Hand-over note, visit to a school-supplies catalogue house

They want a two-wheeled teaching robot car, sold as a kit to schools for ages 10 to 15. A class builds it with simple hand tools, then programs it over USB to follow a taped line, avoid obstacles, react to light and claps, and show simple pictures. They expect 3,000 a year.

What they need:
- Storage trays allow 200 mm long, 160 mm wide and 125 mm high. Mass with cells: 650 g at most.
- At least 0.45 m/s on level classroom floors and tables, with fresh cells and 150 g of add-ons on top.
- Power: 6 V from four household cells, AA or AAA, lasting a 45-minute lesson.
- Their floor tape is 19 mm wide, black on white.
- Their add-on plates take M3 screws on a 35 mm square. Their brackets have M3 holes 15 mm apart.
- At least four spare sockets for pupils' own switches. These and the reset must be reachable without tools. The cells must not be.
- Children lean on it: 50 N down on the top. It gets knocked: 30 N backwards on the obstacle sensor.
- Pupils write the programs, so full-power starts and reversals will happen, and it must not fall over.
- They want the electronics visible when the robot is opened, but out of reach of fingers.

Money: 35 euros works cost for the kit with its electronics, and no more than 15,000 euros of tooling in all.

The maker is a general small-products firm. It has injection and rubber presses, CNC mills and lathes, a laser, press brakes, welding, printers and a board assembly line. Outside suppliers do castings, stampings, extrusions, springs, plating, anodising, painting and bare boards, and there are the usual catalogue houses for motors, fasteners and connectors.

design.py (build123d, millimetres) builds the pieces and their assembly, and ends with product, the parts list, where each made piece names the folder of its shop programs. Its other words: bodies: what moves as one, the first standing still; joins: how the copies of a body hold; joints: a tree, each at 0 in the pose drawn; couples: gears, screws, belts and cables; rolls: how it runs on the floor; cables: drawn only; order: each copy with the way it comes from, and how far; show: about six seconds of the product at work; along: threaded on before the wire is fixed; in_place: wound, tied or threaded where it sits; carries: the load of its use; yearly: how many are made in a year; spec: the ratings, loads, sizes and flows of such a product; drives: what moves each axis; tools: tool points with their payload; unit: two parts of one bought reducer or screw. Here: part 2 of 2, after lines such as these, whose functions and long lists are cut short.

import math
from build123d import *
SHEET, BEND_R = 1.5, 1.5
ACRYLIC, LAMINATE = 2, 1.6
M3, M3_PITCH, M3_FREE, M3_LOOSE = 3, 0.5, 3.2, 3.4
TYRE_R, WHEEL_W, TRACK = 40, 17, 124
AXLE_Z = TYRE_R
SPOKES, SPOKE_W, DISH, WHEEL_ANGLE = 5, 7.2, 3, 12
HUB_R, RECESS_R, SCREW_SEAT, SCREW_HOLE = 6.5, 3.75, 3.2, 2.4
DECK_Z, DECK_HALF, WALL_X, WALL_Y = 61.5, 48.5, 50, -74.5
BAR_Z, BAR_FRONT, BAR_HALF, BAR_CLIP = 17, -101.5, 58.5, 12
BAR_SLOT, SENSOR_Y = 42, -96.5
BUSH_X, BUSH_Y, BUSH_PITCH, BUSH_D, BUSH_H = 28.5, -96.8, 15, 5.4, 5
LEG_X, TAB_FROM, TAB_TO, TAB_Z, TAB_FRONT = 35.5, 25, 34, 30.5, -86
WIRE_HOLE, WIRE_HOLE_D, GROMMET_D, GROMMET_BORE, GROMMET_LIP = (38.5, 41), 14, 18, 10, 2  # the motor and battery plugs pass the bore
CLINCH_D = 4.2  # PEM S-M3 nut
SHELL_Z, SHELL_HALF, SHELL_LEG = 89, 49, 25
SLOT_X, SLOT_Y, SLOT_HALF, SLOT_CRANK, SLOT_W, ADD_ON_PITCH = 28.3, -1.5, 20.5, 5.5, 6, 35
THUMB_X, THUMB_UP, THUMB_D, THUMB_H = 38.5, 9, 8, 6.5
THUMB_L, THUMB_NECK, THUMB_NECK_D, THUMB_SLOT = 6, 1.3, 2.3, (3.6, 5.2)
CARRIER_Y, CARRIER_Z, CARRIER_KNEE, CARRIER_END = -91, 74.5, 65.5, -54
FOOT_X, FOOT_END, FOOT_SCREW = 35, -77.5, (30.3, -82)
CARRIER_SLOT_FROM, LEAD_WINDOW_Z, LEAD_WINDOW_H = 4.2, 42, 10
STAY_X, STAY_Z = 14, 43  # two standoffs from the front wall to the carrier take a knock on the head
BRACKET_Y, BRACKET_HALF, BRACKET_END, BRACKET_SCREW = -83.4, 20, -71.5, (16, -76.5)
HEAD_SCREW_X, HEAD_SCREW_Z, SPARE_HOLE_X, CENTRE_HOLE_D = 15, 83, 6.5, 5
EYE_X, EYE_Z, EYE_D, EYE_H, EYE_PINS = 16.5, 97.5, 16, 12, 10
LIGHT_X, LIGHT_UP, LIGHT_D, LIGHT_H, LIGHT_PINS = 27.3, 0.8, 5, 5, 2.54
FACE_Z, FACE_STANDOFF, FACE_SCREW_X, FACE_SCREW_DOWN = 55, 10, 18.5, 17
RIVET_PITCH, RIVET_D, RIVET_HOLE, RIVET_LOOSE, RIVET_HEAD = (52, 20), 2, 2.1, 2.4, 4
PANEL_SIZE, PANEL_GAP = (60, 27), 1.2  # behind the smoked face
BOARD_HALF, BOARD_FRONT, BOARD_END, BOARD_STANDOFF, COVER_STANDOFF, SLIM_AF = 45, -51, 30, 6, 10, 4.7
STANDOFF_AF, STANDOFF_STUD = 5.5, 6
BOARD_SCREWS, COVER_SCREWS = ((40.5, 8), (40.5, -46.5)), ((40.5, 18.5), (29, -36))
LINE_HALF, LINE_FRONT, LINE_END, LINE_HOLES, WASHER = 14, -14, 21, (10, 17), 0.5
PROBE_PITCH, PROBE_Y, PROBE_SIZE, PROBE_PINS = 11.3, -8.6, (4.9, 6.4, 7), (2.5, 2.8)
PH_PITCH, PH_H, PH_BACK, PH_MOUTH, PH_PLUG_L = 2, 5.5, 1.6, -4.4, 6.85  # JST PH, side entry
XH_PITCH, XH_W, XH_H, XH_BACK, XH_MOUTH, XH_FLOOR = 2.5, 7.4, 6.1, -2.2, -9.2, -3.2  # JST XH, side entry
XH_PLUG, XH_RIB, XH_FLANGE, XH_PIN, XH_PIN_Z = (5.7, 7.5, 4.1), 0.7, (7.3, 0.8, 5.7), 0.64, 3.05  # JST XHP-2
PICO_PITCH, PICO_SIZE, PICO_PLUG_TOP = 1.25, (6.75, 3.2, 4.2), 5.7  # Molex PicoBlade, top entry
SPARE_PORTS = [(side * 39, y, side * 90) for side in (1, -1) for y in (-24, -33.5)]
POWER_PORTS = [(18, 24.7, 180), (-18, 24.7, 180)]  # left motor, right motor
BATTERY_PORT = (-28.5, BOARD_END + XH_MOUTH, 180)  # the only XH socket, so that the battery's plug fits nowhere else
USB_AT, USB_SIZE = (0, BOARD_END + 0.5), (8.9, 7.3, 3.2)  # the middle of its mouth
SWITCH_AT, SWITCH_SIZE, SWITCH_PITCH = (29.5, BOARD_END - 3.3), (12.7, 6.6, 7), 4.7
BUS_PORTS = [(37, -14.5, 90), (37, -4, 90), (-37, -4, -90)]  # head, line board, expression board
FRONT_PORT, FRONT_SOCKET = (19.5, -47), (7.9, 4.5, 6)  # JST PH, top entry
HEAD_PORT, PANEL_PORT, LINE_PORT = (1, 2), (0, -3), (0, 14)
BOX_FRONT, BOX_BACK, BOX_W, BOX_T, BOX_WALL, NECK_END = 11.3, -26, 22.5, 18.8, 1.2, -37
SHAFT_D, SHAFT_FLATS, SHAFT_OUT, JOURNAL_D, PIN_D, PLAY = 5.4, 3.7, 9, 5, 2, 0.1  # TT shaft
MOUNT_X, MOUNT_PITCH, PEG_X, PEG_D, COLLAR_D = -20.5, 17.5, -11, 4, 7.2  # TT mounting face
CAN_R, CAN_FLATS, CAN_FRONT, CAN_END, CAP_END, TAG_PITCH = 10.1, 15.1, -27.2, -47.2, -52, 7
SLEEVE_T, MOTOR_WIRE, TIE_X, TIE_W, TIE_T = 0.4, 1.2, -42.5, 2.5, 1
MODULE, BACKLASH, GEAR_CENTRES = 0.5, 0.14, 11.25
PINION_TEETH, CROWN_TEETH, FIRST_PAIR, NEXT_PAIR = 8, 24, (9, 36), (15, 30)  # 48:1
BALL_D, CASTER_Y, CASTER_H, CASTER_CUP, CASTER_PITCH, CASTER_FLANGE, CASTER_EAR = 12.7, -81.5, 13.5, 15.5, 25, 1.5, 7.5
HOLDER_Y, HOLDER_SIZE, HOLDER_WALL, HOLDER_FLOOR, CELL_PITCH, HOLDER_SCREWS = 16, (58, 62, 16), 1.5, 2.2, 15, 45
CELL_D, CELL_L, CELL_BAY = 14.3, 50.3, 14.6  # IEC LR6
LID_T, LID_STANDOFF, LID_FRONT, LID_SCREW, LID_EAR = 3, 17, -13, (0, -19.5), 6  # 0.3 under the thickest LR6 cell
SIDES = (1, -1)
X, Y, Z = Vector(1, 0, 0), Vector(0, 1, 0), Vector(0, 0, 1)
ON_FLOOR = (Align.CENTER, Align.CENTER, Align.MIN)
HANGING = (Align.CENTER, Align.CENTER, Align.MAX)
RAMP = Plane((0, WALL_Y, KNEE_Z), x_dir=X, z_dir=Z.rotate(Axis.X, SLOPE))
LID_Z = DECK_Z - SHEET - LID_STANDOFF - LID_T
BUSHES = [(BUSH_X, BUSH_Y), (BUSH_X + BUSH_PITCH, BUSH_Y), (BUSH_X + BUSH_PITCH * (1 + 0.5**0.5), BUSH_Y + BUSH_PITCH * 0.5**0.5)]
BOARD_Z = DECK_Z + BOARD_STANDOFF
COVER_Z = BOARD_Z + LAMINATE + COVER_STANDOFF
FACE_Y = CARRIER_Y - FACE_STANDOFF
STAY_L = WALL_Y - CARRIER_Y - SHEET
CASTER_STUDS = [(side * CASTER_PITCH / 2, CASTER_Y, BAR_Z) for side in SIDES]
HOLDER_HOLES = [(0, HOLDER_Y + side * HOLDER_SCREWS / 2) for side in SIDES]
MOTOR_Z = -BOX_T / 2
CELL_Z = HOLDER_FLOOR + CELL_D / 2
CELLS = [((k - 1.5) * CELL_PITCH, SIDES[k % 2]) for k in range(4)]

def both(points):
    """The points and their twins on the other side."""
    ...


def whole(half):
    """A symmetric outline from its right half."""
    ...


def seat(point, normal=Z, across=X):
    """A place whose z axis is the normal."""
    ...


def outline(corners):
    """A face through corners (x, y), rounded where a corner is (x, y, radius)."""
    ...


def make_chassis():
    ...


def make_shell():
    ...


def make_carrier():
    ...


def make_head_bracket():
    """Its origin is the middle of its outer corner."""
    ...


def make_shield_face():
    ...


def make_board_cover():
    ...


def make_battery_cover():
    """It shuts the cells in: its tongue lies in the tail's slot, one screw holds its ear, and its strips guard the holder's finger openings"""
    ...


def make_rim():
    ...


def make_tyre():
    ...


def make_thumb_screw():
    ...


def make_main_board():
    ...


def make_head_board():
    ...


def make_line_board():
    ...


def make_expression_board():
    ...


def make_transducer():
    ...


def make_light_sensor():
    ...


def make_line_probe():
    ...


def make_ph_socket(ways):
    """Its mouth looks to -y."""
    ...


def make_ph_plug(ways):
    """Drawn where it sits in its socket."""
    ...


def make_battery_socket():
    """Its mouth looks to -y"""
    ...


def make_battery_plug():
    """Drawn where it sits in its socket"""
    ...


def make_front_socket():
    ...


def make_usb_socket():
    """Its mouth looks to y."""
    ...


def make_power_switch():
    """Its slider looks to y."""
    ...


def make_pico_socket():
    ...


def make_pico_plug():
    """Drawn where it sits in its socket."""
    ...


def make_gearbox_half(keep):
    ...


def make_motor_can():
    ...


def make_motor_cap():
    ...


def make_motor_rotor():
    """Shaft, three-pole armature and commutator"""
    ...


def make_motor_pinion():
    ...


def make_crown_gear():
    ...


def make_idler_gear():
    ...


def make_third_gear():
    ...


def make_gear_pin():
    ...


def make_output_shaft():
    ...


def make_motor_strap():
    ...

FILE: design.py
def girth(more, wires=0):
    """The way round motor and strap, so much further out, and over the wires on the inner flat."""
    upper = [(7.3 + more / 2, CAN_FLATS / 2 + more), (BOX_W / 2 + 0.8 + more, 3.9 + more / 2)]
    lower = [(y, -z) for y, z in reversed(upper)] + [(TAG_PITCH / 2 + wires, -CAN_FLATS / 2 - more - wires)] * bool(wires)
    return outline([(y, MOTOR_Z + z, 0.5 + more) for y, z in whole(upper + lower)])


def make_motor_sleeve():
    with BuildPart() as sleeve:
        with BuildSketch(Plane.YZ.offset(NECK_END - 0.5)):
            add(girth(SLEEVE_T))
            add(girth(0), mode=Mode.SUBTRACT)
        extrude(amount=CAP_END - NECK_END + 1.5)
    return sleeve.part


def make_lead_tie():
    """It straps both wires to the motor, so that no pull reaches the solder tags"""
    with BuildPart() as tie:
        with BuildSketch(Plane.YZ.offset(TIE_X)):
            add(girth(SLEEVE_T + TIE_T, MOTOR_WIRE))
            add(girth(SLEEVE_T, MOTOR_WIRE), mode=Mode.SUBTRACT)
        extrude(amount=TIE_W / 2, both=True)
        with Locations((TIE_X, 0, MOTOR_Z - CAN_FLATS / 2 - SLEEVE_T - MOTOR_WIRE)):
            Box(4.7, 5, 3.6, align=HANGING)  # ratchet head
    return tie.part


# Bought: caster, battery holder and fasteners


def make_caster_housing():
    with BuildPart() as housing:
        with BuildSketch(Plane.XY.offset(CASTER_H)):
            SlotCenterToCenter(CASTER_PITCH, CASTER_EAR)
            with GridLocations(CASTER_PITCH, 1, 2, 1):
                Circle(M3_LOOSE / 2, mode=Mode.SUBTRACT)
        extrude(amount=-CASTER_FLANGE)
        with Locations((0, 0, CASTER_H)):
            Cylinder(CASTER_CUP / 2, CASTER_H - 4, align=HANGING)
        chamfer(housing.edges().filter_by(GeomType.CIRCLE).sort_by(Axis.Z)[0], 1)
        with Locations((0, 0, BALL_D / 2)):
            Sphere((BALL_D + PLAY) / 2, mode=Mode.SUBTRACT)
        Box(1.5, 2 * CASTER_CUP, 2 * (CASTER_H - 5), mode=Mode.SUBTRACT)  # slit that lets the ball snap in
    return housing.part


def make_caster_spacer():
    with BuildPart() as spacer:
        with BuildSketch(Plane.XY.offset(CASTER_H)):
            SlotCenterToCenter(CASTER_PITCH, CASTER_EAR)
            Circle(CASTER_CUP / 2 - 1)
            with GridLocations(CASTER_PITCH, 1, 2, 1):
                Circle(M3_LOOSE / 2, mode=Mode.SUBTRACT)
        extrude(amount=BAR_Z - SHEET - CASTER_H)
    return spacer.part


def make_caster_ball():
    with BuildPart() as ball:
        Sphere(BALL_D / 2)
    return ball.part


def make_holder_tray():
    length, width, height = HOLDER_SIZE
    with BuildPart() as tray:
        Box(length, width, height, align=ON_FLOOR)
        fillet(tray.edges().filter_by(Axis.Z), 1)
        with BuildSketch(Plane.YZ):
            with Locations((0, HOLDER_FLOOR + CELL_BAY / 2)), GridLocations(CELL_PITCH, 1, 4, 1):
                Circle(CELL_BAY / 2)
                with Locations((0, height / 2)):
                    Rectangle(CELL_D - 0.8, height)  # the lips snap over the cells
            with Locations((0, CELL_Z + height / 2 - 2)):
                Rectangle(3 * CELL_PITCH, height - 10)
        extrude(amount=length / 2 - HOLDER_WALL, both=True, mode=Mode.SUBTRACT)
        with Locations((0, 0, CELL_Z - 2)):
            Box(length / 2, 2 * width, height, align=ON_FLOOR, mode=Mode.SUBTRACT)  # room for fingers
        with GridLocations(1, HOLDER_SCREWS, 1, 2):
            Cylinder(M3_FREE / 2, 2 * height, mode=Mode.SUBTRACT)
            with Locations((0, 0, HOLDER_FLOOR)):
                Cone(M3 / 2, M3 / 2 + 1.7, 1.7, align=HANGING, mode=Mode.SUBTRACT)
                Cylinder(M3 / 2 + 1.7, height, align=ON_FLOOR, mode=Mode.SUBTRACT)
    return tray.part


def make_holder_contacts():
    inside = HOLDER_SIZE[0] / 2 - HOLDER_WALL
    reach = 2 * inside - CELL_L - 1 + 0.2  # the spring is drawn 0.2 into the cell
    coil = Helix(pitch=(reach - 0.6) / 3, height=reach - 0.6, radius=3.6)
    with BuildPart() as spring:
        with BuildSketch(Plane(coil @ 0, z_dir=coil % 0)):
            Circle(0.3)
        sweep(path=coil, is_frenet=True)
    with BuildPart() as contacts:
        for y, way in CELLS:
            with Locations(seat((way * inside, y, CELL_Z), -X * way, Y)):
                Cylinder(2.5, 1, align=ON_FLOOR)
            with Locations(seat((-way * (inside - 0.3), y, CELL_Z), X * way, Y)):
                add(spring.part)
    return contacts.part


def make_cell():
    with BuildPart() as cell:
        Cylinder(CELL_D / 2, CELL_L - 1.2, align=ON_FLOOR)
        chamfer(cell.edges().filter_by(GeomType.CIRCLE), 0.45)
        Cylinder(2.55, CELL_L, align=ON_FLOOR)
    return cell.part


def cross_recess(size):
    with BuildPart(mode=Mode.PRIVATE) as recess:
        with BuildSketch():
            Rectangle(size, size / 4)
            Rectangle(size / 4, size)
        extrude(amount=-size / 2)
        Cone(size / 6, size / 2, size / 2, align=HANGING, mode=Mode.INTERSECT)
    return recess.part


def make_pan_screw(d, length, head_d, head_h, point=0.36):
    with BuildPart() as screw:
        with BuildSketch(Plane.XZ):
            add(outline([(0, -length), (max(d / 2 - point, 0.2), -length), (d / 2, point - length), (d / 2, 0), (head_d / 2, 0), (head_d / 2, head_h, 0.6 * head_h), (0, head_h)]))
        revolve(axis=Axis.Z)
        with Locations((0, 0, head_h)):
            add(cross_recess(0.55 * head_d), mode=Mode.SUBTRACT)
    return screw.part


def make_countersunk_screw(length):
    with BuildPart() as screw:
        Cylinder(M3 / 2, length, align=HANGING)
        Cone(M3 / 2, M3 / 2 + 1.65, 1.65, align=HANGING)
        add(cross_recess(2.8), mode=Mode.SUBTRACT)
    return screw.part


def make_lock_nut():
    with BuildPart() as nut:
        Cylinder(3.2, 2.4, align=ON_FLOOR)
        chamfer(nut.edges().filter_by(GeomType.CIRCLE), 0.4)
        with BuildSketch():
            RegularPolygon(5.5 / 2, 6, major_radius=False)
        extrude(amount=2.4, mode=Mode.INTERSECT)
        with Locations((0, 0, 2.4)):
            Cone(2.6, 2.2, 1.6, align=ON_FLOOR)  # collar with the nylon ring
        Hole(M3 / 2)
    return nut.part


def make_stud(length):
    """Its head lies flush in the sheet and is left out"""
    with BuildPart() as stud:
        Cylinder(M3 / 2, length, align=ON_FLOOR)
        chamfer(stud.edges().filter_by(GeomType.CIRCLE).sort_by(Axis.Z)[-1], 0.36)
    return stud.part


def make_ring(outer, bore, height):
    with BuildPart() as ring:
        Cylinder(outer / 2, height, align=ON_FLOOR)
        Hole(bore / 2)
    return ring.part


def make_bush():
    with BuildPart() as bush:
        with BuildSketch():  # head
            RegularPolygon(3.2, 6, major_radius=False)
        extrude(amount=-0.4)
        Cylinder(BUSH_D / 2 + 0.04, SHEET, align=ON_FLOOR)  # knurl that bites into the sheet
        Cylinder(BUSH_D / 2, BUSH_H, align=ON_FLOOR)
        Hole(M3 / 2)
        chamfer(bush.faces().sort_by(Axis.Z)[-1].edges(), 0.3)
    return bush.part


def make_grommet():
    with BuildPart() as grommet:
        with Locations((0, 0, GROMMET_LIP / 2), (0, 0, -SHEET - GROMMET_LIP / 2)):
            Cylinder(GROMMET_D / 2, GROMMET_LIP)
        fillet(grommet.edges().filter_by(GeomType.CIRCLE), 0.7)
        Cylinder(WIRE_HOLE_D / 2, SHEET, align=HANGING)
        Hole(GROMMET_BORE / 2)
    return grommet.part


def make_clinch_nut():
    with BuildPart() as nut:
        Cylinder(6.3 / 2, 1.5, align=ON_FLOOR)
        Cylinder(CLINCH_D / 2, 0.9, align=HANGING)
        Hole(M3 / 2)
    return nut.part


def make_standoff(length, flats, stud=0):
    with BuildPart() as standoff:
        Cylinder(0.59 * flats, length, align=ON_FLOOR)
        chamfer(standoff.edges().filter_by(GeomType.CIRCLE), 0.08 * flats)  # turned ends, which cut the hexagon's corners
        with BuildSketch():
            RegularPolygon(flats / 2, 6, major_radius=False, rotation=30)
        extrude(amount=length, mode=Mode.INTERSECT)
        with Locations((0, 0, length)):
            Cylinder(M3 / 2, min(length - 1.5, 6) if stud else length, align=HANGING, mode=Mode.SUBTRACT)
        if stud:
            Cylinder(M3 / 2 - 0.65 * M3_PITCH, 1.5 * M3_PITCH, align=HANGING)  # undercut
            with Locations((0, 0, -1.5 * M3_PITCH)):
                Cylinder(M3 / 2, stud - 1.5 * M3_PITCH, align=HANGING)
            chamfer(standoff.edges().group_by(Axis.Z)[0], 0.6 * M3_PITCH)
    return standoff.part


def make_rivet():
    grip = ACRYLIC + PANEL_GAP + LAMINATE
    with BuildPart() as rivet:
        with BuildSketch(Plane.XZ):
            with BuildLine():
                RadiusArc((0, 1.2), (RIVET_HEAD / 2, 0), 2.3)
                Polyline((RIVET_HEAD / 2, 0), (RIVET_D / 2, 0), (RIVET_D / 2, -grip), (RIVET_D / 2 + 0.4, -grip), (0.6, -grip - 2), (0, -grip - 2), (0, 1.2))
            make_face()
        revolve(axis=Axis.Z)
        with Locations((0, 0, -ACRYLIC / 2)):
            Box(0.8, RIVET_HEAD, grip + 2, align=HANGING, mode=Mode.SUBTRACT)  # slit between the two barbed legs
    return rivet.part


# Where the groups stand
MOTORS = [seat((side * (WALL_X - SHEET), 0, AXLE_Z), X * side, Y) for side in SIDES]
WHEELS = [seat((side * TRACK / 2, 0, AXLE_Z), X * side, Y) * Rot(0, 0, WHEEL_ANGLE) for side in SIDES]
GEAR_PINS = [motor * Pos(-GEAR_CENTRES, 0, 0) for motor in MOTORS]
MOUNTS = [motor * Pos(MOUNT_X, way * MOUNT_PITCH / 2, 0) for motor in MOTORS for way in SIDES]
HOLDER = seat((0, HOLDER_Y, DECK_Z - SHEET), -Z)
MAIN = Pos(0, 0, BOARD_Z)
HEAD = seat((0, BRACKET_Y, EYE_Z), -Y)
FACE = seat((0, FACE_Y, FACE_Z), -Y)
PANEL = FACE * Pos(0, 0, -PANEL_GAP - LAMINATE)
LINE = Pos(0, SENSOR_Y, BAR_Z + WASHER)
CLINCH_SEATS = [*[RAMP.location * seat((x, y, -SHEET), -Z) for x, y in both([(THUMB_X, THUMB_UP)])], *[seat((x, y, DECK_Z - SHEET), -Z) for x, y in both(BOARD_SCREWS)],
                *[Pos(x, y, DECK_Z) for x, y in HOLDER_HOLES], *[seat(at, Y) for at in both([(STAY_X, WALL_Y + SHEET, STAY_Z), (HEAD_SCREW_X, BRACKET_Y + SHEET, HEAD_SCREW_Z)])], Pos(*LID_SCREW, DECK_Z)]
RIVETS = both([(RIVET_PITCH[0] / 2, way * RIVET_PITCH[1] / 2) for way in SIDES])
SPARE_SEATS, POWER_SEATS, BUS_SEATS, (BATTERY_SEAT,) = [[MAIN * Pos(x, y, LAMINATE) * Rot(0, 0, turn) for x, y, turn in ports] for ports in (SPARE_PORTS, POWER_PORTS, BUS_PORTS, [BATTERY_PORT])]
SENSOR_SEATS = [HEAD * Pos(*HEAD_PORT, 0) * Rot(0, 180, 0) * Rot(0, 0, -90), LINE * Pos(*LINE_PORT, LAMINATE) * Rot(0, 0, 180), PANEL * Pos(*PANEL_PORT, 0) * Rot(0, 180, 0)]

if __name__ == "__main__":
    rim, tyre, thumb_screw = make_rim(), make_tyre(), make_thumb_screw()
    outer_half, inner_half = make_gearbox_half(Keep.TOP), make_gearbox_half(Keep.BOTTOM)
    can, cap, rotor, pinion, strap, sleeve = make_motor_can(), make_motor_cap(), make_motor_rotor(), make_motor_pinion(), make_motor_strap(), make_motor_sleeve()
    crown, idler, third, gear_pin, output = make_crown_gear(), make_idler_gear(), make_third_gear(), make_gear_pin(), make_output_shaft()
    screw, short_screw, middle_screw, long_screw = [make_pan_screw(M3, length, 5.6, 2.4) for length in (6, 5, 8, 25)]
    wheel_screw, caster_stud, holder_screw, lead_tie = make_pan_screw(2.2, 13, 4.2, 1.8, 1.7), make_stud(10), make_countersunk_screw(6), make_lead_tie()
    nut, bush, clinch_nut, grommet, rivet, rivet_spacer = make_lock_nut(), make_bush(), make_clinch_nut(), make_grommet(), make_rivet(), make_ring(4, 2.2, PANEL_GAP)
    board_standoff, stay, battery_standoff = [make_standoff(length, STANDOFF_AF, STANDOFF_STUD) for length in (BOARD_STANDOFF, STAY_L, LID_STANDOFF)]
    cover_standoff, face_standoff = [make_standoff(length, SLIM_AF) for length in (COVER_STANDOFF, FACE_STANDOFF)]
    transducer, light_sensor, probe, cell, front_socket = make_transducer(), make_light_sensor(), make_line_probe(), make_cell(), make_front_socket()
    socket_2, plug_2, socket_4, plug_4, pico_socket, pico_plug = make_ph_socket(2), make_ph_plug(2), make_ph_socket(4), make_ph_plug(4), make_pico_socket(), make_pico_plug()
    assembly = Compound(children=[
        Location() * make_chassis(),  # Chassis-1
        *[Pos(x, y, BAR_Z - SHEET) * bush for x, y in both(BUSHES)],  # Bar bush
        *[place * clinch_nut for place in CLINCH_SEATS],  # Clinch nut
        *[Pos(x, y, DECK_Z) * grommet for x, y in both([WIRE_HOLE])],  # Grommet
        Location() * make_shell(),  # Shell-1
        *[RAMP.location * Pos(x, y, SHEET) * thumb_screw for x, y in both([(THUMB_X, THUMB_UP)])],  # Thumb screw
        *[place * outer_half for place in MOTORS],  # Gearbox outer half
        *[place * inner_half for place in MOTORS],  # Gearbox inner half
        *[place * can for place in MOTORS],  # Motor can
        *[place * cap for place in MOTORS],  # Motor cap
        *[place * strap for place in MOTORS],  # Motor strap
        *[place * sleeve for place in MOTORS],  # Motor sleeve
        *[place * lead_tie for place in MOTORS],  # Lead tie
        *[place * rotor for place in MOTORS],  # Motor rotor
        *[place * pinion for place in MOTORS],  # Motor pinion
        *[place * gear_pin for place in GEAR_PINS],  # Gear pin
        *[place * crown for place in GEAR_PINS],  # Crown gear
        *[place * idler for place in MOTORS],  # Idler gear
        *[place * third for place in GEAR_PINS],  # Third gear
        *[place * Rot(0, 0, WHEEL_ANGLE) * output for place in MOTORS],  # Output shaft
        *[place * Pos(0, 0, SHEET) * long_screw for place in MOUNTS],  # Motor screw
        *[place * Pos(0, 0, -BOX_T) * Rot(180, 0, 0) * nut for place in MOUNTS],  # Motor nut
        *[place * rim for place in WHEELS],  # Rim
        *[place * tyre for place in WHEELS],  # Tyre
        *[place * Pos(0, 0, SCREW_SEAT) * wheel_screw for place in WHEELS],  # Wheel screw
        Pos(0, CASTER_Y, 0) * make_caster_housing(),  # Caster housing-1
        Pos(0, CASTER_Y, 0) * make_caster_spacer(),  # Caster spacer-1
        Pos(0, CASTER_Y, BALL_D / 2) * make_caster_ball(),  # Caster ball-1
        *[seat(at, -Z) * caster_stud for at in CASTER_STUDS],  # Caster stud
        *[seat((x, y, CASTER_H - CASTER_FLANGE), -Z) * nut for x, y, _ in CASTER_STUDS],  # Caster nut
        HOLDER * make_holder_tray(),  # Battery holder-1
        HOLDER * make_holder_contacts(),  # Battery contacts-1
        *[HOLDER * Pos(0, side * HOLDER_SCREWS / 2, HOLDER_FLOOR - 0.05) * holder_screw for side in SIDES],  # Holder screw
        *[HOLDER * seat((way * (HOLDER_SIZE[0] / 2 - HOLDER_WALL - 1 - CELL_L), y, CELL_Z), X * way, Y) * cell for y, way in CELLS],  # Cell
        seat((*LID_SCREW, DECK_Z - SHEET), -Z) * battery_standoff,  # Battery standoff-1
        Pos(0, 0, LID_Z) * make_battery_cover(),  # Battery cover-1
        seat((*LID_SCREW, LID_Z), -Z) * middle_screw,  # Battery screw-1
        *[Pos(x, y, DECK_Z) * board_standoff for x, y in both(BOARD_SCREWS)],  # Board standoff
        MAIN * make_main_board(),  # Main board-1
        *[MAIN * Pos(x, y, LAMINATE) * short_screw for x, y in both(BOARD_SCREWS)],  # Board screw
        *[MAIN * Pos(x, y, LAMINATE) * cover_standoff for x, y in both(COVER_SCREWS)],  # Cover standoff
        *[MAIN * seat((x, y, 0), -Z) * screw for x, y in both(COVER_SCREWS)],  # Standoff screw
        Pos(0, 0, COVER_Z) * make_board_cover(),  # Board cover-1
        *[Pos(x, y, COVER_Z + ACRYLIC) * screw for x, y in both(COVER_SCREWS)],  # Cover screw
        *[place * socket_2 for place in POWER_SEATS + SPARE_SEATS],  # Power socket
        *[place * plug_2 for place in POWER_SEATS],  # Power plug
        BATTERY_SEAT * make_battery_socket(),  # Battery socket-1
        BATTERY_SEAT * make_battery_plug(),  # Battery plug-1
        *[MAIN * Pos(x, y, LAMINATE) * front_socket for x, y in both([FRONT_PORT])],  # Front socket
        MAIN * Pos(*USB_AT, LAMINATE) * make_usb_socket(),  # USB socket-1
        MAIN * Pos(*SWITCH_AT, LAMINATE) * make_power_switch(),  # Power switch-1
        *[place * pico_socket for place in BUS_SEATS],  # Bus socket
        *[place * pico_plug for place in BUS_SEATS],  # Bus plug
        *[place * socket_4 for place in SENSOR_SEATS],  # Sensor socket
        *[place * plug_4 for place in SENSOR_SEATS],  # Sensor plug
        Pos(0, SENSOR_Y, BAR_Z) * make_ring(7, M3_FREE, WASHER),  # Line washer-1
        LINE * make_line_board(),  # Line board-1
        *[LINE * seat((k * PROBE_PITCH, PROBE_Y, 0), -Z) * probe for k in (-1, 0, 1)],  # Line probe
        LINE * Pos(0, 0, LAMINATE) * middle_screw,  # Line screw-1
        seat((0, SENSOR_Y, BAR_Z - SHEET), -Z) * nut,  # Line nut-1
        Location() * make_carrier(),  # Carrier-1
        *[Pos(x, y, TAB_Z + SHEET) * short_screw for x, y in both([FOOT_SCREW])],  # Carrier screw
        *[seat(at, -Y) * stay for at in both([(STAY_X, WALL_Y, STAY_Z)])],  # Stay
        *[seat(at, -Y) * screw for at in both([(STAY_X, CARRIER_Y, STAY_Z)])],  # Stay screw
        Pos(0, BRACKET_Y, CARRIER_Z) * make_head_bracket(),  # Head bracket-1
        *[Pos(x, y, CARRIER_Z + SHEET) * short_screw for x, y in both([BRACKET_SCREW])],  # Bracket screw
        HEAD * make_head_board(),  # Head board-1
        *[HEAD * Pos(side * HEAD_SCREW_X, HEAD_SCREW_Z - EYE_Z, LAMINATE) * short_screw for side in SIDES],  # Head screw
        *[HEAD * Pos(side * EYE_X, 0, LAMINATE) * transducer for side in SIDES],  # Transducer
        *[HEAD * Pos(side * LIGHT_X, LIGHT_UP, LAMINATE) * light_sensor for side in SIDES],  # Light sensor
        *[FACE * Pos(side * FACE_SCREW_X, -FACE_SCREW_DOWN, -FACE_STANDOFF) * face_standoff for side in SIDES],  # Face standoff
        *[seat(at, Y) * screw for at in both([(FACE_SCREW_X, CARRIER_Y + SHEET, FACE_Z - FACE_SCREW_DOWN)])],  # Back screw
        FACE * make_shield_face(),  # Shield face-1
        *[FACE * Pos(side * FACE_SCREW_X, -FACE_SCREW_DOWN, ACRYLIC) * screw for side in SIDES],  # Face screw
        PANEL * make_expression_board(),  # Expression board-1
        *[FACE * Pos(x, y, -PANEL_GAP) * rivet_spacer for x, y in RIVETS],  # Rivet spacer
        *[FACE * Pos(x, y, ACRYLIC) * rivet for x, y in RIVETS],  # Rivet
    ])


def lead(colours, d, route):
    """The wires of one flat lead. Its route is (point, way, step from one wire to the next) from plug to plug."""
    return [{"d": d, "finish": f"{colour} rubber", "through": [["frame", list(Vector(point) + Vector(step) * (k - (len(colours) - 1) / 2)), list(Vector(way).normalized())] for point, way, step in route]}
            for k, colour in enumerate(colours)]


def plug_end(place, depth=PH_PLUG_L, height=PH_H / 2, pitch=PH_PITCH):
    """Where a lead leaves a side-entry plug. Every socket has pin 1 at its own -x, and a lead's first wire is on pin 1."""
    socket = Plane(place)
    return socket.from_local_coords((0, -depth, height)), -socket.y_dir, socket.x_dir * pitch


def bus_end(k):
    """Where a lead enters a top-entry plug of the main board."""
    socket = Plane(BUS_SEATS[k])
    return socket.from_local_coords((0, 0, PICO_PLUG_TOP)), -socket.z_dir, socket.x_dir * PICO_PITCH


def through_grommet(side, lane, step):
    """Down through a grommet; lane shifts the lead within the bore."""
    return [((side * WIRE_HOLE[0], WIRE_HOLE[1] + lane, DECK_Z + z), -Z, step) for z in (GROMMET_LIP, -SHEET - GROMMET_LIP)]


def motor_lead(k, side):
    """Along the deck, down through the grommet, over the gearbox and under the tie to the motor's tags."""
    tied, tags = [(MOTORS[k] * Pos(x, 0, MOTOR_Z - CAN_FLATS / 2 - SLEEVE_T - MOTOR_WIRE / 2)).position for x in (TIE_X + TIE_W / 2, CAN_END - 1)]
    flat, upright = Y * side * 1.3, Z * -side
    return lead(("red", "black"), MOTOR_WIRE, [
        plug_end(POWER_SEATS[k]), ((side * 22, 37, 65.5), (side, 0.3, -0.6), flat), ((side * 33, 39, 65.5), X * side, flat), *through_grommet(side, -2, flat),
        ((side * WIRE_HOLE[0], 33, 53), -Y, upright * 1.3), ((side * 33, -17, 54), -Y, upright * 1.3), ((side * 27.5, -30, 49), (0, -0.7, -1), Vector(side * 0.5, -2.5, 1.5) * -side),
        (tied, (side * 0.05, -1, 0), upright * TAG_PITCH), (tags, -Y, upright * TAG_PITCH)])


def unit(name, material, finish, grams, **more):
    return {"bought": name, "material": material, "finish": finish, "grams": grams, **more}


def thread(male, start, end):
    return {"male": male, "d": M3, "pitch": M3_PITCH, "from": [0, 0, start], "to": [0, 0, end]}


def copies(name, *numbers):
    return [f"{name}-{n}" for n in numbers]


def put(names, way, travel):
    return {"put": names, "from": list(way), "travel": travel}


GEARMOTOR = "TT gearbox motor 1:48, 3-6 V, 1 A at stall, shaft on one side"
CASTER, BATTERY = "ball caster 12.7, steel ball, flange with two M3 holes 25 apart, spacer 2", "battery holder 4 x AA, 62 x 58 x 16, leads, 6 V"
MOTOR_PARTS = ("Gearbox outer half", "Gearbox inner half", "Motor can", "Motor cap", "Motor strap", "Motor sleeve", "Motor rotor", "Motor pinion", "Gear pin", "Crown gear", "Idler gear", "Third gear", "Output shaft")
MAIN_SOCKETS = copies("Power socket", *range(1, 7)) + ["Battery socket-1"] + copies("Bus socket", 1, 2, 3) + copies("Front socket", 1, 2) + ["USB socket-1", "Power switch-1"]
HANDS = (("left", 1, 1), ("right", 2, -1))
STAGE, FIRST_STAGE, CROWN_STAGE = NEXT_PAIR[1] / NEXT_PAIR[0], FIRST_PAIR[1] / FIRST_PAIR[0], CROWN_TEETH / PINION_TEETH
BLACK, SMALL_WIRE = "#26272a anodised", 0.8
UNDER_COVER, BUS_BEND_X = COVER_Z - 0.5, BUS_PORTS[0][0] - 4

product = {
    "name": "Explorer two-wheeled teaching robot",
    "yearly": 3000,
    "pieces": {
        "Chassis": {"folder": "chassis", "material": "aluminium 5052-H32", "finish": BLACK},
        "Shell": {"folder": "shell", "material": "aluminium 5052-H32", "finish": "#ecd01e anodised"},
        "Carrier": {"folder": "carrier", "material": "aluminium 5052-H32", "finish": BLACK},
        "Head bracket": {"folder": "head_bracket", "material": "aluminium 5052-H32", "finish": BLACK},
        "Shield face": {"folder": "shield_face", "material": "acrylic", "finish": "#4a4c4e plastic"},
        "Board cover": {"folder": "board_cover", "material": "acrylic", "finish": "clear"},
        "Battery cover": {"folder": "battery_cover", "material": "acrylic", "finish": "black plastic"},
        "Rim": {"folder": "rim", "material": "ABS", "finish": "white plastic"},
        "Tyre": {"folder": "tyre", "material": "silicone", "finish": "black rubber"},
        "Thumb screw": {"folder": "thumb_screw", "material": "brass C360", "finish": "nickel", "threads": [thread(True, -THUMB_NECK, -THUMB_L)]},
        "Main board": {"folder": "main_board", "material": "FR4", "finish": "black plastic"},
        "Head board": {"folder": "head_board", "material": "FR4", "finish": "black plastic"},
        "Line board": {"folder": "line_board", "material": "FR4", "finish": "black plastic"},
        "Expression board": {"folder": "expression_board", "material": "FR4", "finish": "black plastic"},
        "Gearbox outer half": unit(GEARMOTOR, "ABS", "yellow plastic", 3),
        "Gearbox inner half": unit(GEARMOTOR, "ABS", "yellow plastic", 3),
        "Motor can": unit(GEARMOTOR, "zinc steel", "zinc steel", 11),
        "Motor cap": unit(GEARMOTOR, "PA6", "#c4c6ba plastic", 1.4),
        "Motor strap": unit(GEARMOTOR, "PP", "#cfd1c6 plastic", 0.4, flexible=True),
        "Motor sleeve": unit(GEARMOTOR, "rubber", "black rubber", 0.3),
        "Motor rotor": unit(GEARMOTOR, "steel", "steel", 6),
        "Motor pinion": unit(GEARMOTOR, "acetal", "white plastic", 0.1),
        "Gear pin": unit(GEARMOTOR, "steel", "steel", 0.4),
        "Crown gear": unit(GEARMOTOR, "acetal", "white plastic", 0.4),
        "Idler gear": unit(GEARMOTOR, "acetal", "white plastic", 1),
        "Third gear": unit(GEARMOTOR, "acetal", "white plastic", 0.7),
        "Output shaft": unit(GEARMOTOR, "acetal", "white plastic", 1.1),
        "Caster housing": unit(CASTER, "ABS", "black plastic", 1.1),
        "Caster spacer": unit(CASTER, "ABS", "black plastic", 0.4),
        "Caster ball": unit(CASTER, "bearing steel", "chrome", 8.4),
        "Battery holder": unit(BATTERY, "PP", "black plastic", 13),
        "Battery contacts": unit(BATTERY, "spring steel, nickel plated", "nickel", 1.5, flexible=True),
        "Cell": {"bought": "CELL AA", "grams": 23},
        "Transducer": unit("ultrasonic transducer 16 x 12, 40 kHz, plastic case", "ABS", "black plastic", 1.6),
        "Light sensor": unit("phototransistor PT550, 5 mm, clear", "epoxy", "clear", 0.2),
        "Line probe": unit("infrared reflective sensor ITR20001", "PC", "black plastic", 0.3),
        "Power socket": unit("JST PH socket S2B-PH-SM4-TB, 2 A", "PA6", "#efe9d8 plastic", 0.3),
        "Power plug": unit("JST PH plug PHR-2, 2 A", "PA6", "white plastic", 0.2),
        "Battery socket": unit("JST XH socket S2B-XH-A, 3 A", "PA6", "white plastic", 0.3),
        "Battery plug": unit("JST XH plug XHP-2, 3 A", "PA6", "white plastic", 0.2),
        "Sensor socket": unit("JST PH socket S4B-PH-SM4-TB, 2 A", "PA6", "#efe9d8 plastic", 0.5),
        "Sensor plug": unit("JST PH plug PHR-4, 2 A", "PA6", "white plastic", 0.3),
        "Front socket": unit("JST PH socket B3B-PH-K, 2 A", "PA6", "white plastic", 0.2),
        "USB socket": unit("USB-C socket, USB 2.0, 16 pins, top mount", "steel", "nickel", 1),
        "Power switch": unit("slide switch, right angle, 12.7 x 6.6 x 7, 3 A", "PA6", "black plastic", 1.5),
        "Bus socket": unit("Molex PicoBlade socket 53047-0410, 1 A", "PA6", "white plastic", 0.1),
        "Bus plug": unit("Molex PicoBlade plug 51021-0400, 1 A", "PA6", "white plastic", 0.1),
        "Bar bush": unit("press-in standoff M3 x 5, barrel 5.4, knurled, through thread", "steel", "nickel", 0.6, threads=[thread(False, BUSH_H, 0)]),
        "Clinch nut": {"bought": "CLINCH M3"},
        "Grommet": unit("rubber grommet for a 14 mm hole, 14 x 10, 1.5 mm panel", "rubber", "black rubber", 1, flexible=True),
        "Lead tie": unit("cable tie 2.5 x 160, nylon, 80 N", "PA6", "black plastic", 0.3, flexible=True),
        "Board standoff": unit("male-female hexagon standoff M3 x 6 + 6, 5.5 across flats, brass, black nickel", "brass", "black paint", 1.4,
                               threads=[thread(True, -1.5 * M3_PITCH, -STANDOFF_STUD), thread(False, BOARD_STANDOFF, 1.5)]),
        "Stay": unit("male-female hexagon standoff M3 x 15 + 6, 5.5 across flats, brass", "brass", "brass", 3.3, threads=[thread(True, -1.5 * M3_PITCH, -STANDOFF_STUD), thread(False, STAY_L, STAY_L - 6)]),
        "Battery standoff": unit("male-female hexagon standoff M3 x 17 + 6, 5.5 across flats, brass", "brass", "brass", 3.7,
                                 threads=[thread(True, -1.5 * M3_PITCH, -STANDOFF_STUD), thread(False, LID_STANDOFF, LID_STANDOFF - 6)]),
        **{name: unit("hexagon standoff M3 x 10, female-female, 4.7 across flats, brass", "brass", "brass", 1, threads=[thread(False, 0, length / 2), thread(False, length, length / 2)])
           for name, length in (("Cover standoff", COVER_STANDOFF), ("Face standoff", FACE_STANDOFF))},
        "Rivet": unit("nylon snap rivet 2 x 4.8, dome head", "PA6", "black plastic", 0.03, flexible=True),
        "Rivet spacer": unit("nylon spacer 2.2 x 4 x 1.2", "PA6", "black plastic", 0.01),
        "Line washer": {"bought": "NYLON M3"},
        "Motor screw": {"bought": "ISO7045 M3x25"},
        "Wheel screw": {"bought": "TAPPING 2.2x13"},
        "Caster stud": {"bought": "STUD M3x10"},
        "Holder screw": unit("countersunk screw ISO 7046 M3 x 6", "steel", "zinc steel", 0.3, threads=[thread(True, -1.65, -6)]),
        **{name: {"bought": "ISO7045 M3x8", "finish": "nickel"} for name in ("Line screw", "Battery screw")},
        "Face screw": {"bought": "ISO7045 M3x6", "finish": "blackened steel"},
        **{name: {"bought": "ISO7045 M3x6", "finish": "nickel"} for name in ("Standoff screw", "Cover screw", "Stay screw", "Back screw")},
        **{name: {"bought": "ISO7045 M3x5", "finish": "nickel"} for name in ("Board screw", "Carrier screw", "Bracket screw", "Head screw")},
        **{name: {"bought": "ISO10511 M3"} for name in ("Motor nut", "Line nut", "Caster nut")},
    },
    "bodies": {
        "frame": ["Chassis-1"],
        **{f"{hand} {body}": [f"{piece}-{n}" for piece in pieces] for hand, n, _ in HANDS for body, pieces in (
            ("wheel", ("Output shaft", "Rim", "Tyre", "Wheel screw")), ("third gear", ("Third gear",)), ("idler", ("Idler gear",)), ("crown", ("Crown gear",)), ("rotor", ("Motor rotor", "Motor pinion")))},
        "caster": ["Caster ball-1"],
    },
    "joins": [
        *[[bush, "Chassis-1", "press"] for bush in copies("Bar bush", *range(1, 7)) + copies("Clinch nut", *range(1, 11), 13) + copies("Caster stud", 1, 2)],
        *[[nut, "Head bracket-1", "press"] for nut in copies("Clinch nut", 11, 12)],
        *[[f"Tyre-{n}", f"Rim-{n}", "press"] for n in (1, 2)],  # stretched into the rim's channel
        *[[f"Lead tie-{n}", f"Motor sleeve-{n}", "tie"] for n in (1, 2)],
        *[[cell, "Battery holder-1", "snap"] for cell in copies("Cell", 1, 2, 3, 4)],
        *[[rivet, "Expression board-1", "snap"] for rivet in copies("Rivet", 1, 2, 3, 4)],
        *[[part, f"{board} board-1", "solder"] for board, parts in (
            ("Main", MAIN_SOCKETS), ("Head", copies("Transducer", 1, 2) + copies("Light sensor", 1, 2) + ["Sensor socket-1"]),
            ("Line", copies("Line probe", 1, 2, 3) + ["Sensor socket-2"]), ("Expression", ["Sensor socket-3"])) for part in parts],
        *[[f"{kind} plug-{n}", f"{kind} socket-{n}", "press"] for kind, count in (("Power", 2), ("Battery", 1), ("Bus", 3), ("Sensor", 3)) for n in range(1, count + 1)],  # held by their makers' friction locks
    ],
    "joints": [
        *[{"name": f"{hand} {body}", "type": "hinge", "on": on.format(hand), "moves": f"{hand} {body}", "at": list((MOTORS[n - 1] * Pos(x, 0, MOTOR_Z)).position), "axis": list(axis)}
          for hand, n, _ in HANDS for body, on, x, axis in (
            ("wheel", "frame", 0, X), ("third gear", "frame", -GEAR_CENTRES, X), ("idler", "{} wheel", 0, X), ("crown", "frame", -GEAR_CENTRES, X), ("rotor", "frame", CAN_FRONT, Y))],
        {"name": "caster", "type": "hinge", "on": "frame", "moves": "caster", "at": [0, CASTER_Y, BALL_D / 2], "axis": [1, 0, 0]},
    ],
    "couples": [{"follows": f"{hand} {body}", "drive": f"{hand} {drive}", "ratio": ratio, "between": [f"{a}-{n}", f"{b}-{n}"], "unit": True} for hand, n, side in HANDS for body, drive, ratio, a, b in (
        ("third gear", "wheel", -STAGE, "Third gear", "Output shaft"), ("idler", "wheel", STAGE**2 - 1, "Idler gear", "Third gear"),  # the idler turns on the output shaft
        ("crown", "wheel", -STAGE**2 * FIRST_STAGE, "Crown gear", "Idler gear"), ("rotor", "crown", -side * CROWN_STAGE, "Motor pinion", "Crown gear"))],
    # Peak is the stall torque at 6 V, and rated a quarter of it. A start or reversal at full power lifts the nose until the tail's runner meets the floor, and it drops back.
    "drives": [{"joint": f"{hand} wheel", "by": [f"Motor can-{n}", f"Motor rotor-{n}"], "rated": 0.02, "peak": 0.078, "speed": 750} for hand, n, _ in HANDS],
    "tools": [{"on": "Shell-1", "at": [0, SLOT_Y, SHELL_Z], "payload_kg": 0.15}],
    "rolls": {"along": [0, -1, 0], "wheels": [["left wheel", "Tyre-1"], ["right wheel", "Tyre-2"], ["caster", "Caster ball-1"]]},

    # Rails: VBAT, 6 V from four AA cells (3.3 V when both motors start on half-used ones), 2 A at most, through a resettable fuse of 1.5 A, the power switch and a MOSFET
    #        against reversed cells (battery lead on 26 AWG, XH plug, main board J3). The power switch is the only stop, and cuts both motors.
    #        +5V, 0.5 A (sensor boards 0.31, main board 0.05, spare ports 0.14), from an LP38693 behind an MT3608 boost stage, which gives it 5.6 V from 3 V of VBAT up, or from USB through a diode.
    # Motors: TB6612FNG (1.2 A, 3.2 A peak) channel A by J1 to the left, channel B by J2 to the right; 1 A each at stall on a full 6 V, on 26 AWG, red on pin 1.
    #         Each has a resettable fuse of its own, which holds 0.35 A and opens on a lasting stall. The driver brakes by shorting them. No encoders.
    # Sensors, each on a 30 AWG lead wired pin to like pin (1 +5V, 2 ground, 3 SCL, 4 SDA): head (two transducers, two light sensors) on J4, line board (three probes) on J5, expression board on J6.
    # J7 to J12 are spare ports for switches and analogue add-ons; microphone and buzzer are on the main board.
    # J14 is the USB socket for programming; a USBLC6-2SC6 beside it clamps both data lines and the USB supply.
    "cables": [
        *motor_lead(0, 1), *motor_lead(1, -1),
        *lead(("red", "black"), MOTOR_WIRE, [
            plug_end(BATTERY_SEAT, XH_PLUG[1] - XH_FLOOR, XH_PIN_Z, XH_PITCH), *through_grommet(-1, 2.5, X * -1.3), ((-HOLDER_SIZE[0] / 2, HOLDER_Y + 1.5 * CELL_PITCH, DECK_Z - SHEET - CELL_Z), X, Z * -1.3)]),
        *lead(["black"] * 4, SMALL_WIRE, [
            plug_end(SENSOR_SEATS[0]), ((20, -79, 102.5), (1, 0.1, 0.1), (0, 0.9, -0.4)), ((27, -78.5, 96.5), (0, 0, -1), Y), ((22.5, -77, 88), (-0.3, 0.3, -1), (-0.4, 0.9, 0.3)),
            ((17, -63, 76.5), Y, -X), ((21, -45, UNDER_COVER - 0.5), Y, -X), ((21, -26, UNDER_COVER), Y, -X), ((BUS_BEND_X, BUS_PORTS[0][1], UNDER_COVER), X, Y * PICO_PITCH), bus_end(0)]),
        *lead(["white"] * 4, SMALL_WIRE, [
            plug_end(SENSOR_SEATS[1]), ((-3, -67, 32), (-0.2, 0, 1), -X), ((-8, -63, 58), (0, 0.3, 1), -X), ((-6, -53, 71), (0.2, 1, 1), -X), ((-3, -44, UNDER_COVER - 1), (0.4, 1, 0), -X),
            ((10, -24, UNDER_COVER), (0.5, 1, 0), (-0.9, 0.45, 0)), ((BUS_BEND_X, BUS_PORTS[1][1], UNDER_COVER), X, Y * PICO_PITCH), bus_end(1)]),
        *lead(["black"] * 4, SMALL_WIRE, [
            plug_end(SENSOR_SEATS[2]), ((0, CARRIER_Y + 1, LEAD_WINDOW_Z - 2), Y, -X), ((-6, -80, 50), (-0.3, 0.4, 1), -X), ((-13, -63, 62), (0, 1, 0.8), -X), ((-14, -44, UNDER_COVER - 1), Y, -X),
            ((-17, -16, UNDER_COVER), Y, -X), ((-25, BUS_PORTS[2][1], UNDER_COVER), -X, -Y), ((-BUS_BEND_X, BUS_PORTS[2][1], UNDER_COVER), -X, Y * -PICO_PITCH), bus_end(2)]),
    ],
    "order": [
        {"put": ["Chassis-1"]},
        put(copies("Bar bush", *range(1, 7)), -Z, 20),
        put(copies("Clinch nut", 1, 2), -RAMP.z_dir, 12),
        put(copies("Clinch nut", 3, 4, 5, 6), -Z, 12),
        put(copies("Clinch nut", 7, 8, 13), Z, 12),
        put(copies("Clinch nut", 9, 10), Y, 12),
        put(copies("Caster stud", 1, 2), Z, 12),
        put(copies("Grommet", 1, 2), Z, 10),
        *[step for hand, n, side in HANDS for step in (
            {"group": f"{hand} motor", "steps": [{"put": [f"{piece}-{n}" for piece in MOTOR_PARTS]}, {"put": [f"Lead tie-{n}"], "in_place": "tied"}]},
            {"put": [f"@{hand} motor"], "path": [list(X * -side * 14), list(-Z * 50)]},
            put(copies("Motor screw", 2 * n - 1, 2 * n), X * side, 35), put(copies("Motor nut", 2 * n - 1, 2 * n), X * -side, 10))],
        put(["Caster housing-1", "Caster spacer-1", "Caster ball-1"], -Z, 20),
        put(copies("Caster nut", 1, 2), -Z, 20),
        put(["Battery holder-1", "Battery contacts-1"], -Z, 45),
        put(copies("Holder screw", 1, 2), -Z, 45),
        put(["Battery standoff-1"], -Z, 45),
        {"group": "line sensor", "steps": [{"put": ["Line board-1"]}, put(copies("Line probe", 1, 2, 3), -Z, 10), put(["Sensor socket-2"], Z, 10), put(["Sensor plug-2"], Y, 10)]},
        put(["Line washer-1"], Z, 10),
        {"put": ["@line sensor"], "path": [list(-Y * 5), list(Z * 40)]},
        put(["Line screw-1"], Z, 20),
        put(["Line nut-1"], -Z, 15),
        put(copies("Board standoff", 1, 2, 3, 4), Z, 15),
        {"group": "controller", "steps": [{"put": ["Main board-1"]}, put(MAIN_SOCKETS, Z, 10),
                                          put(copies("Cover standoff", 1, 2, 3, 4), Z, 10), put(copies("Standoff screw", 1, 2, 3, 4), -Z, 10)]},
        put(["@controller"], Z, 30),
        put(copies("Board screw", 1, 2, 3, 4), Z, 20),
        put(copies("Power plug", 1, 2) + ["Battery plug-1"], Y, 15),  # each comes up through its grommet, the battery's first
        put(copies("Stay", 1, 2), -Y, 25),
        {"group": "carrier", "steps": [{"put": ["Carrier-1"]}, put(copies("Face standoff", 1, 2), -Y, 20), put(copies("Back screw", 1, 2), Y, 15)]},
        put(["@carrier"], -Y, 45),
        put(copies("Stay screw", 1, 2), -Y, 20),
        put(copies("Carrier screw", 1, 2), Z, 50),
        {"group": "bracket", "steps": [{"put": ["Head bracket-1"]}, put(copies("Clinch nut", 11, 12), Y, 12)]},
        put(["@bracket"], Z, 20),
        put(copies("Bracket screw", 1, 2), Z, 25),
        {"group": "head", "steps": [{"put": ["Head board-1"]}, put(copies("Transducer", 1, 2) + copies("Light sensor", 1, 2), -Y, 15), put(["Sensor socket-1"], Y, 10), put(["Sensor plug-1"], X, 12)]},
        put(["@head"], -Y, 30),
        put(copies("Head screw", 1, 2), -Y, 25),
        {"group": "shield", "steps": [{"put": ["Expression board-1"]}, put(["Sensor socket-3"], Y, 10), put(["Sensor plug-3"], -Z, 12), put(copies("Rivet spacer", 1, 2, 3, 4), -Y, 10),
                                      put(["Shield face-1"], -Y, 10), put(copies("Rivet", 1, 2, 3, 4), -Y, 12)]},
        put(["@shield"], -Y, 30),
        put(copies("Face screw", 1, 2), -Y, 15),
        put(copies("Bus plug", 1, 2, 3), Z, 15),
        put(["Board cover-1"], Z, 20),
        put(copies("Cover screw", 1, 2, 3, 4), Z, 15),
        *[step for hand, n, side in HANDS for step in (
            {"group": f"{hand} wheel", "steps": [{"put": [f"Rim-{n}"]}, put([f"Tyre-{n}"], X * side, 25)]}, put([f"@{hand} wheel"], X * side, 25), put([f"Wheel screw-{n}"], X * side, 25))],
        put(copies("Cell", 1, 2, 3, 4), -Z, 40),
        {"put": ["Battery cover-1"], "path": [list(-Y * 3.8), list(-Z * 20), list(-Y * 10), list(-Z * 30)]},
        put(["Battery screw-1"], -Z, 45),
        put(["Shell-1"], Z, 70),
        put(copies("Thumb screw", 1, 2), RAMP.z_dir, 15),
    ],
    "show": [{"light": True, "seconds": 0.5}, {"move": {"roll": 260}, "seconds": 1.8}, {"move": {"roll": 150}, "seconds": 1}, {"move": {"roll": 230}, "seconds": 1}, {"move": {"roll": 0}, "seconds": 1.7}],
    "carries": [{"on": ["Shell-1"], "newtons": 1.5}],
    "spec": {"size": [141, 173.5, 110], "grams": 570, "volts": 6,
             "loads": [{"on": "Shell-1", "newtons": 50, "way": [0, 0, -1], "at": [0, SLOT_Y, SHELL_Z]}, {"on": "Head board-1", "newtons": 30, "way": [0, 1, 0], "at": [0, BRACKET_Y - LAMINATE, EYE_Z]}]},
}
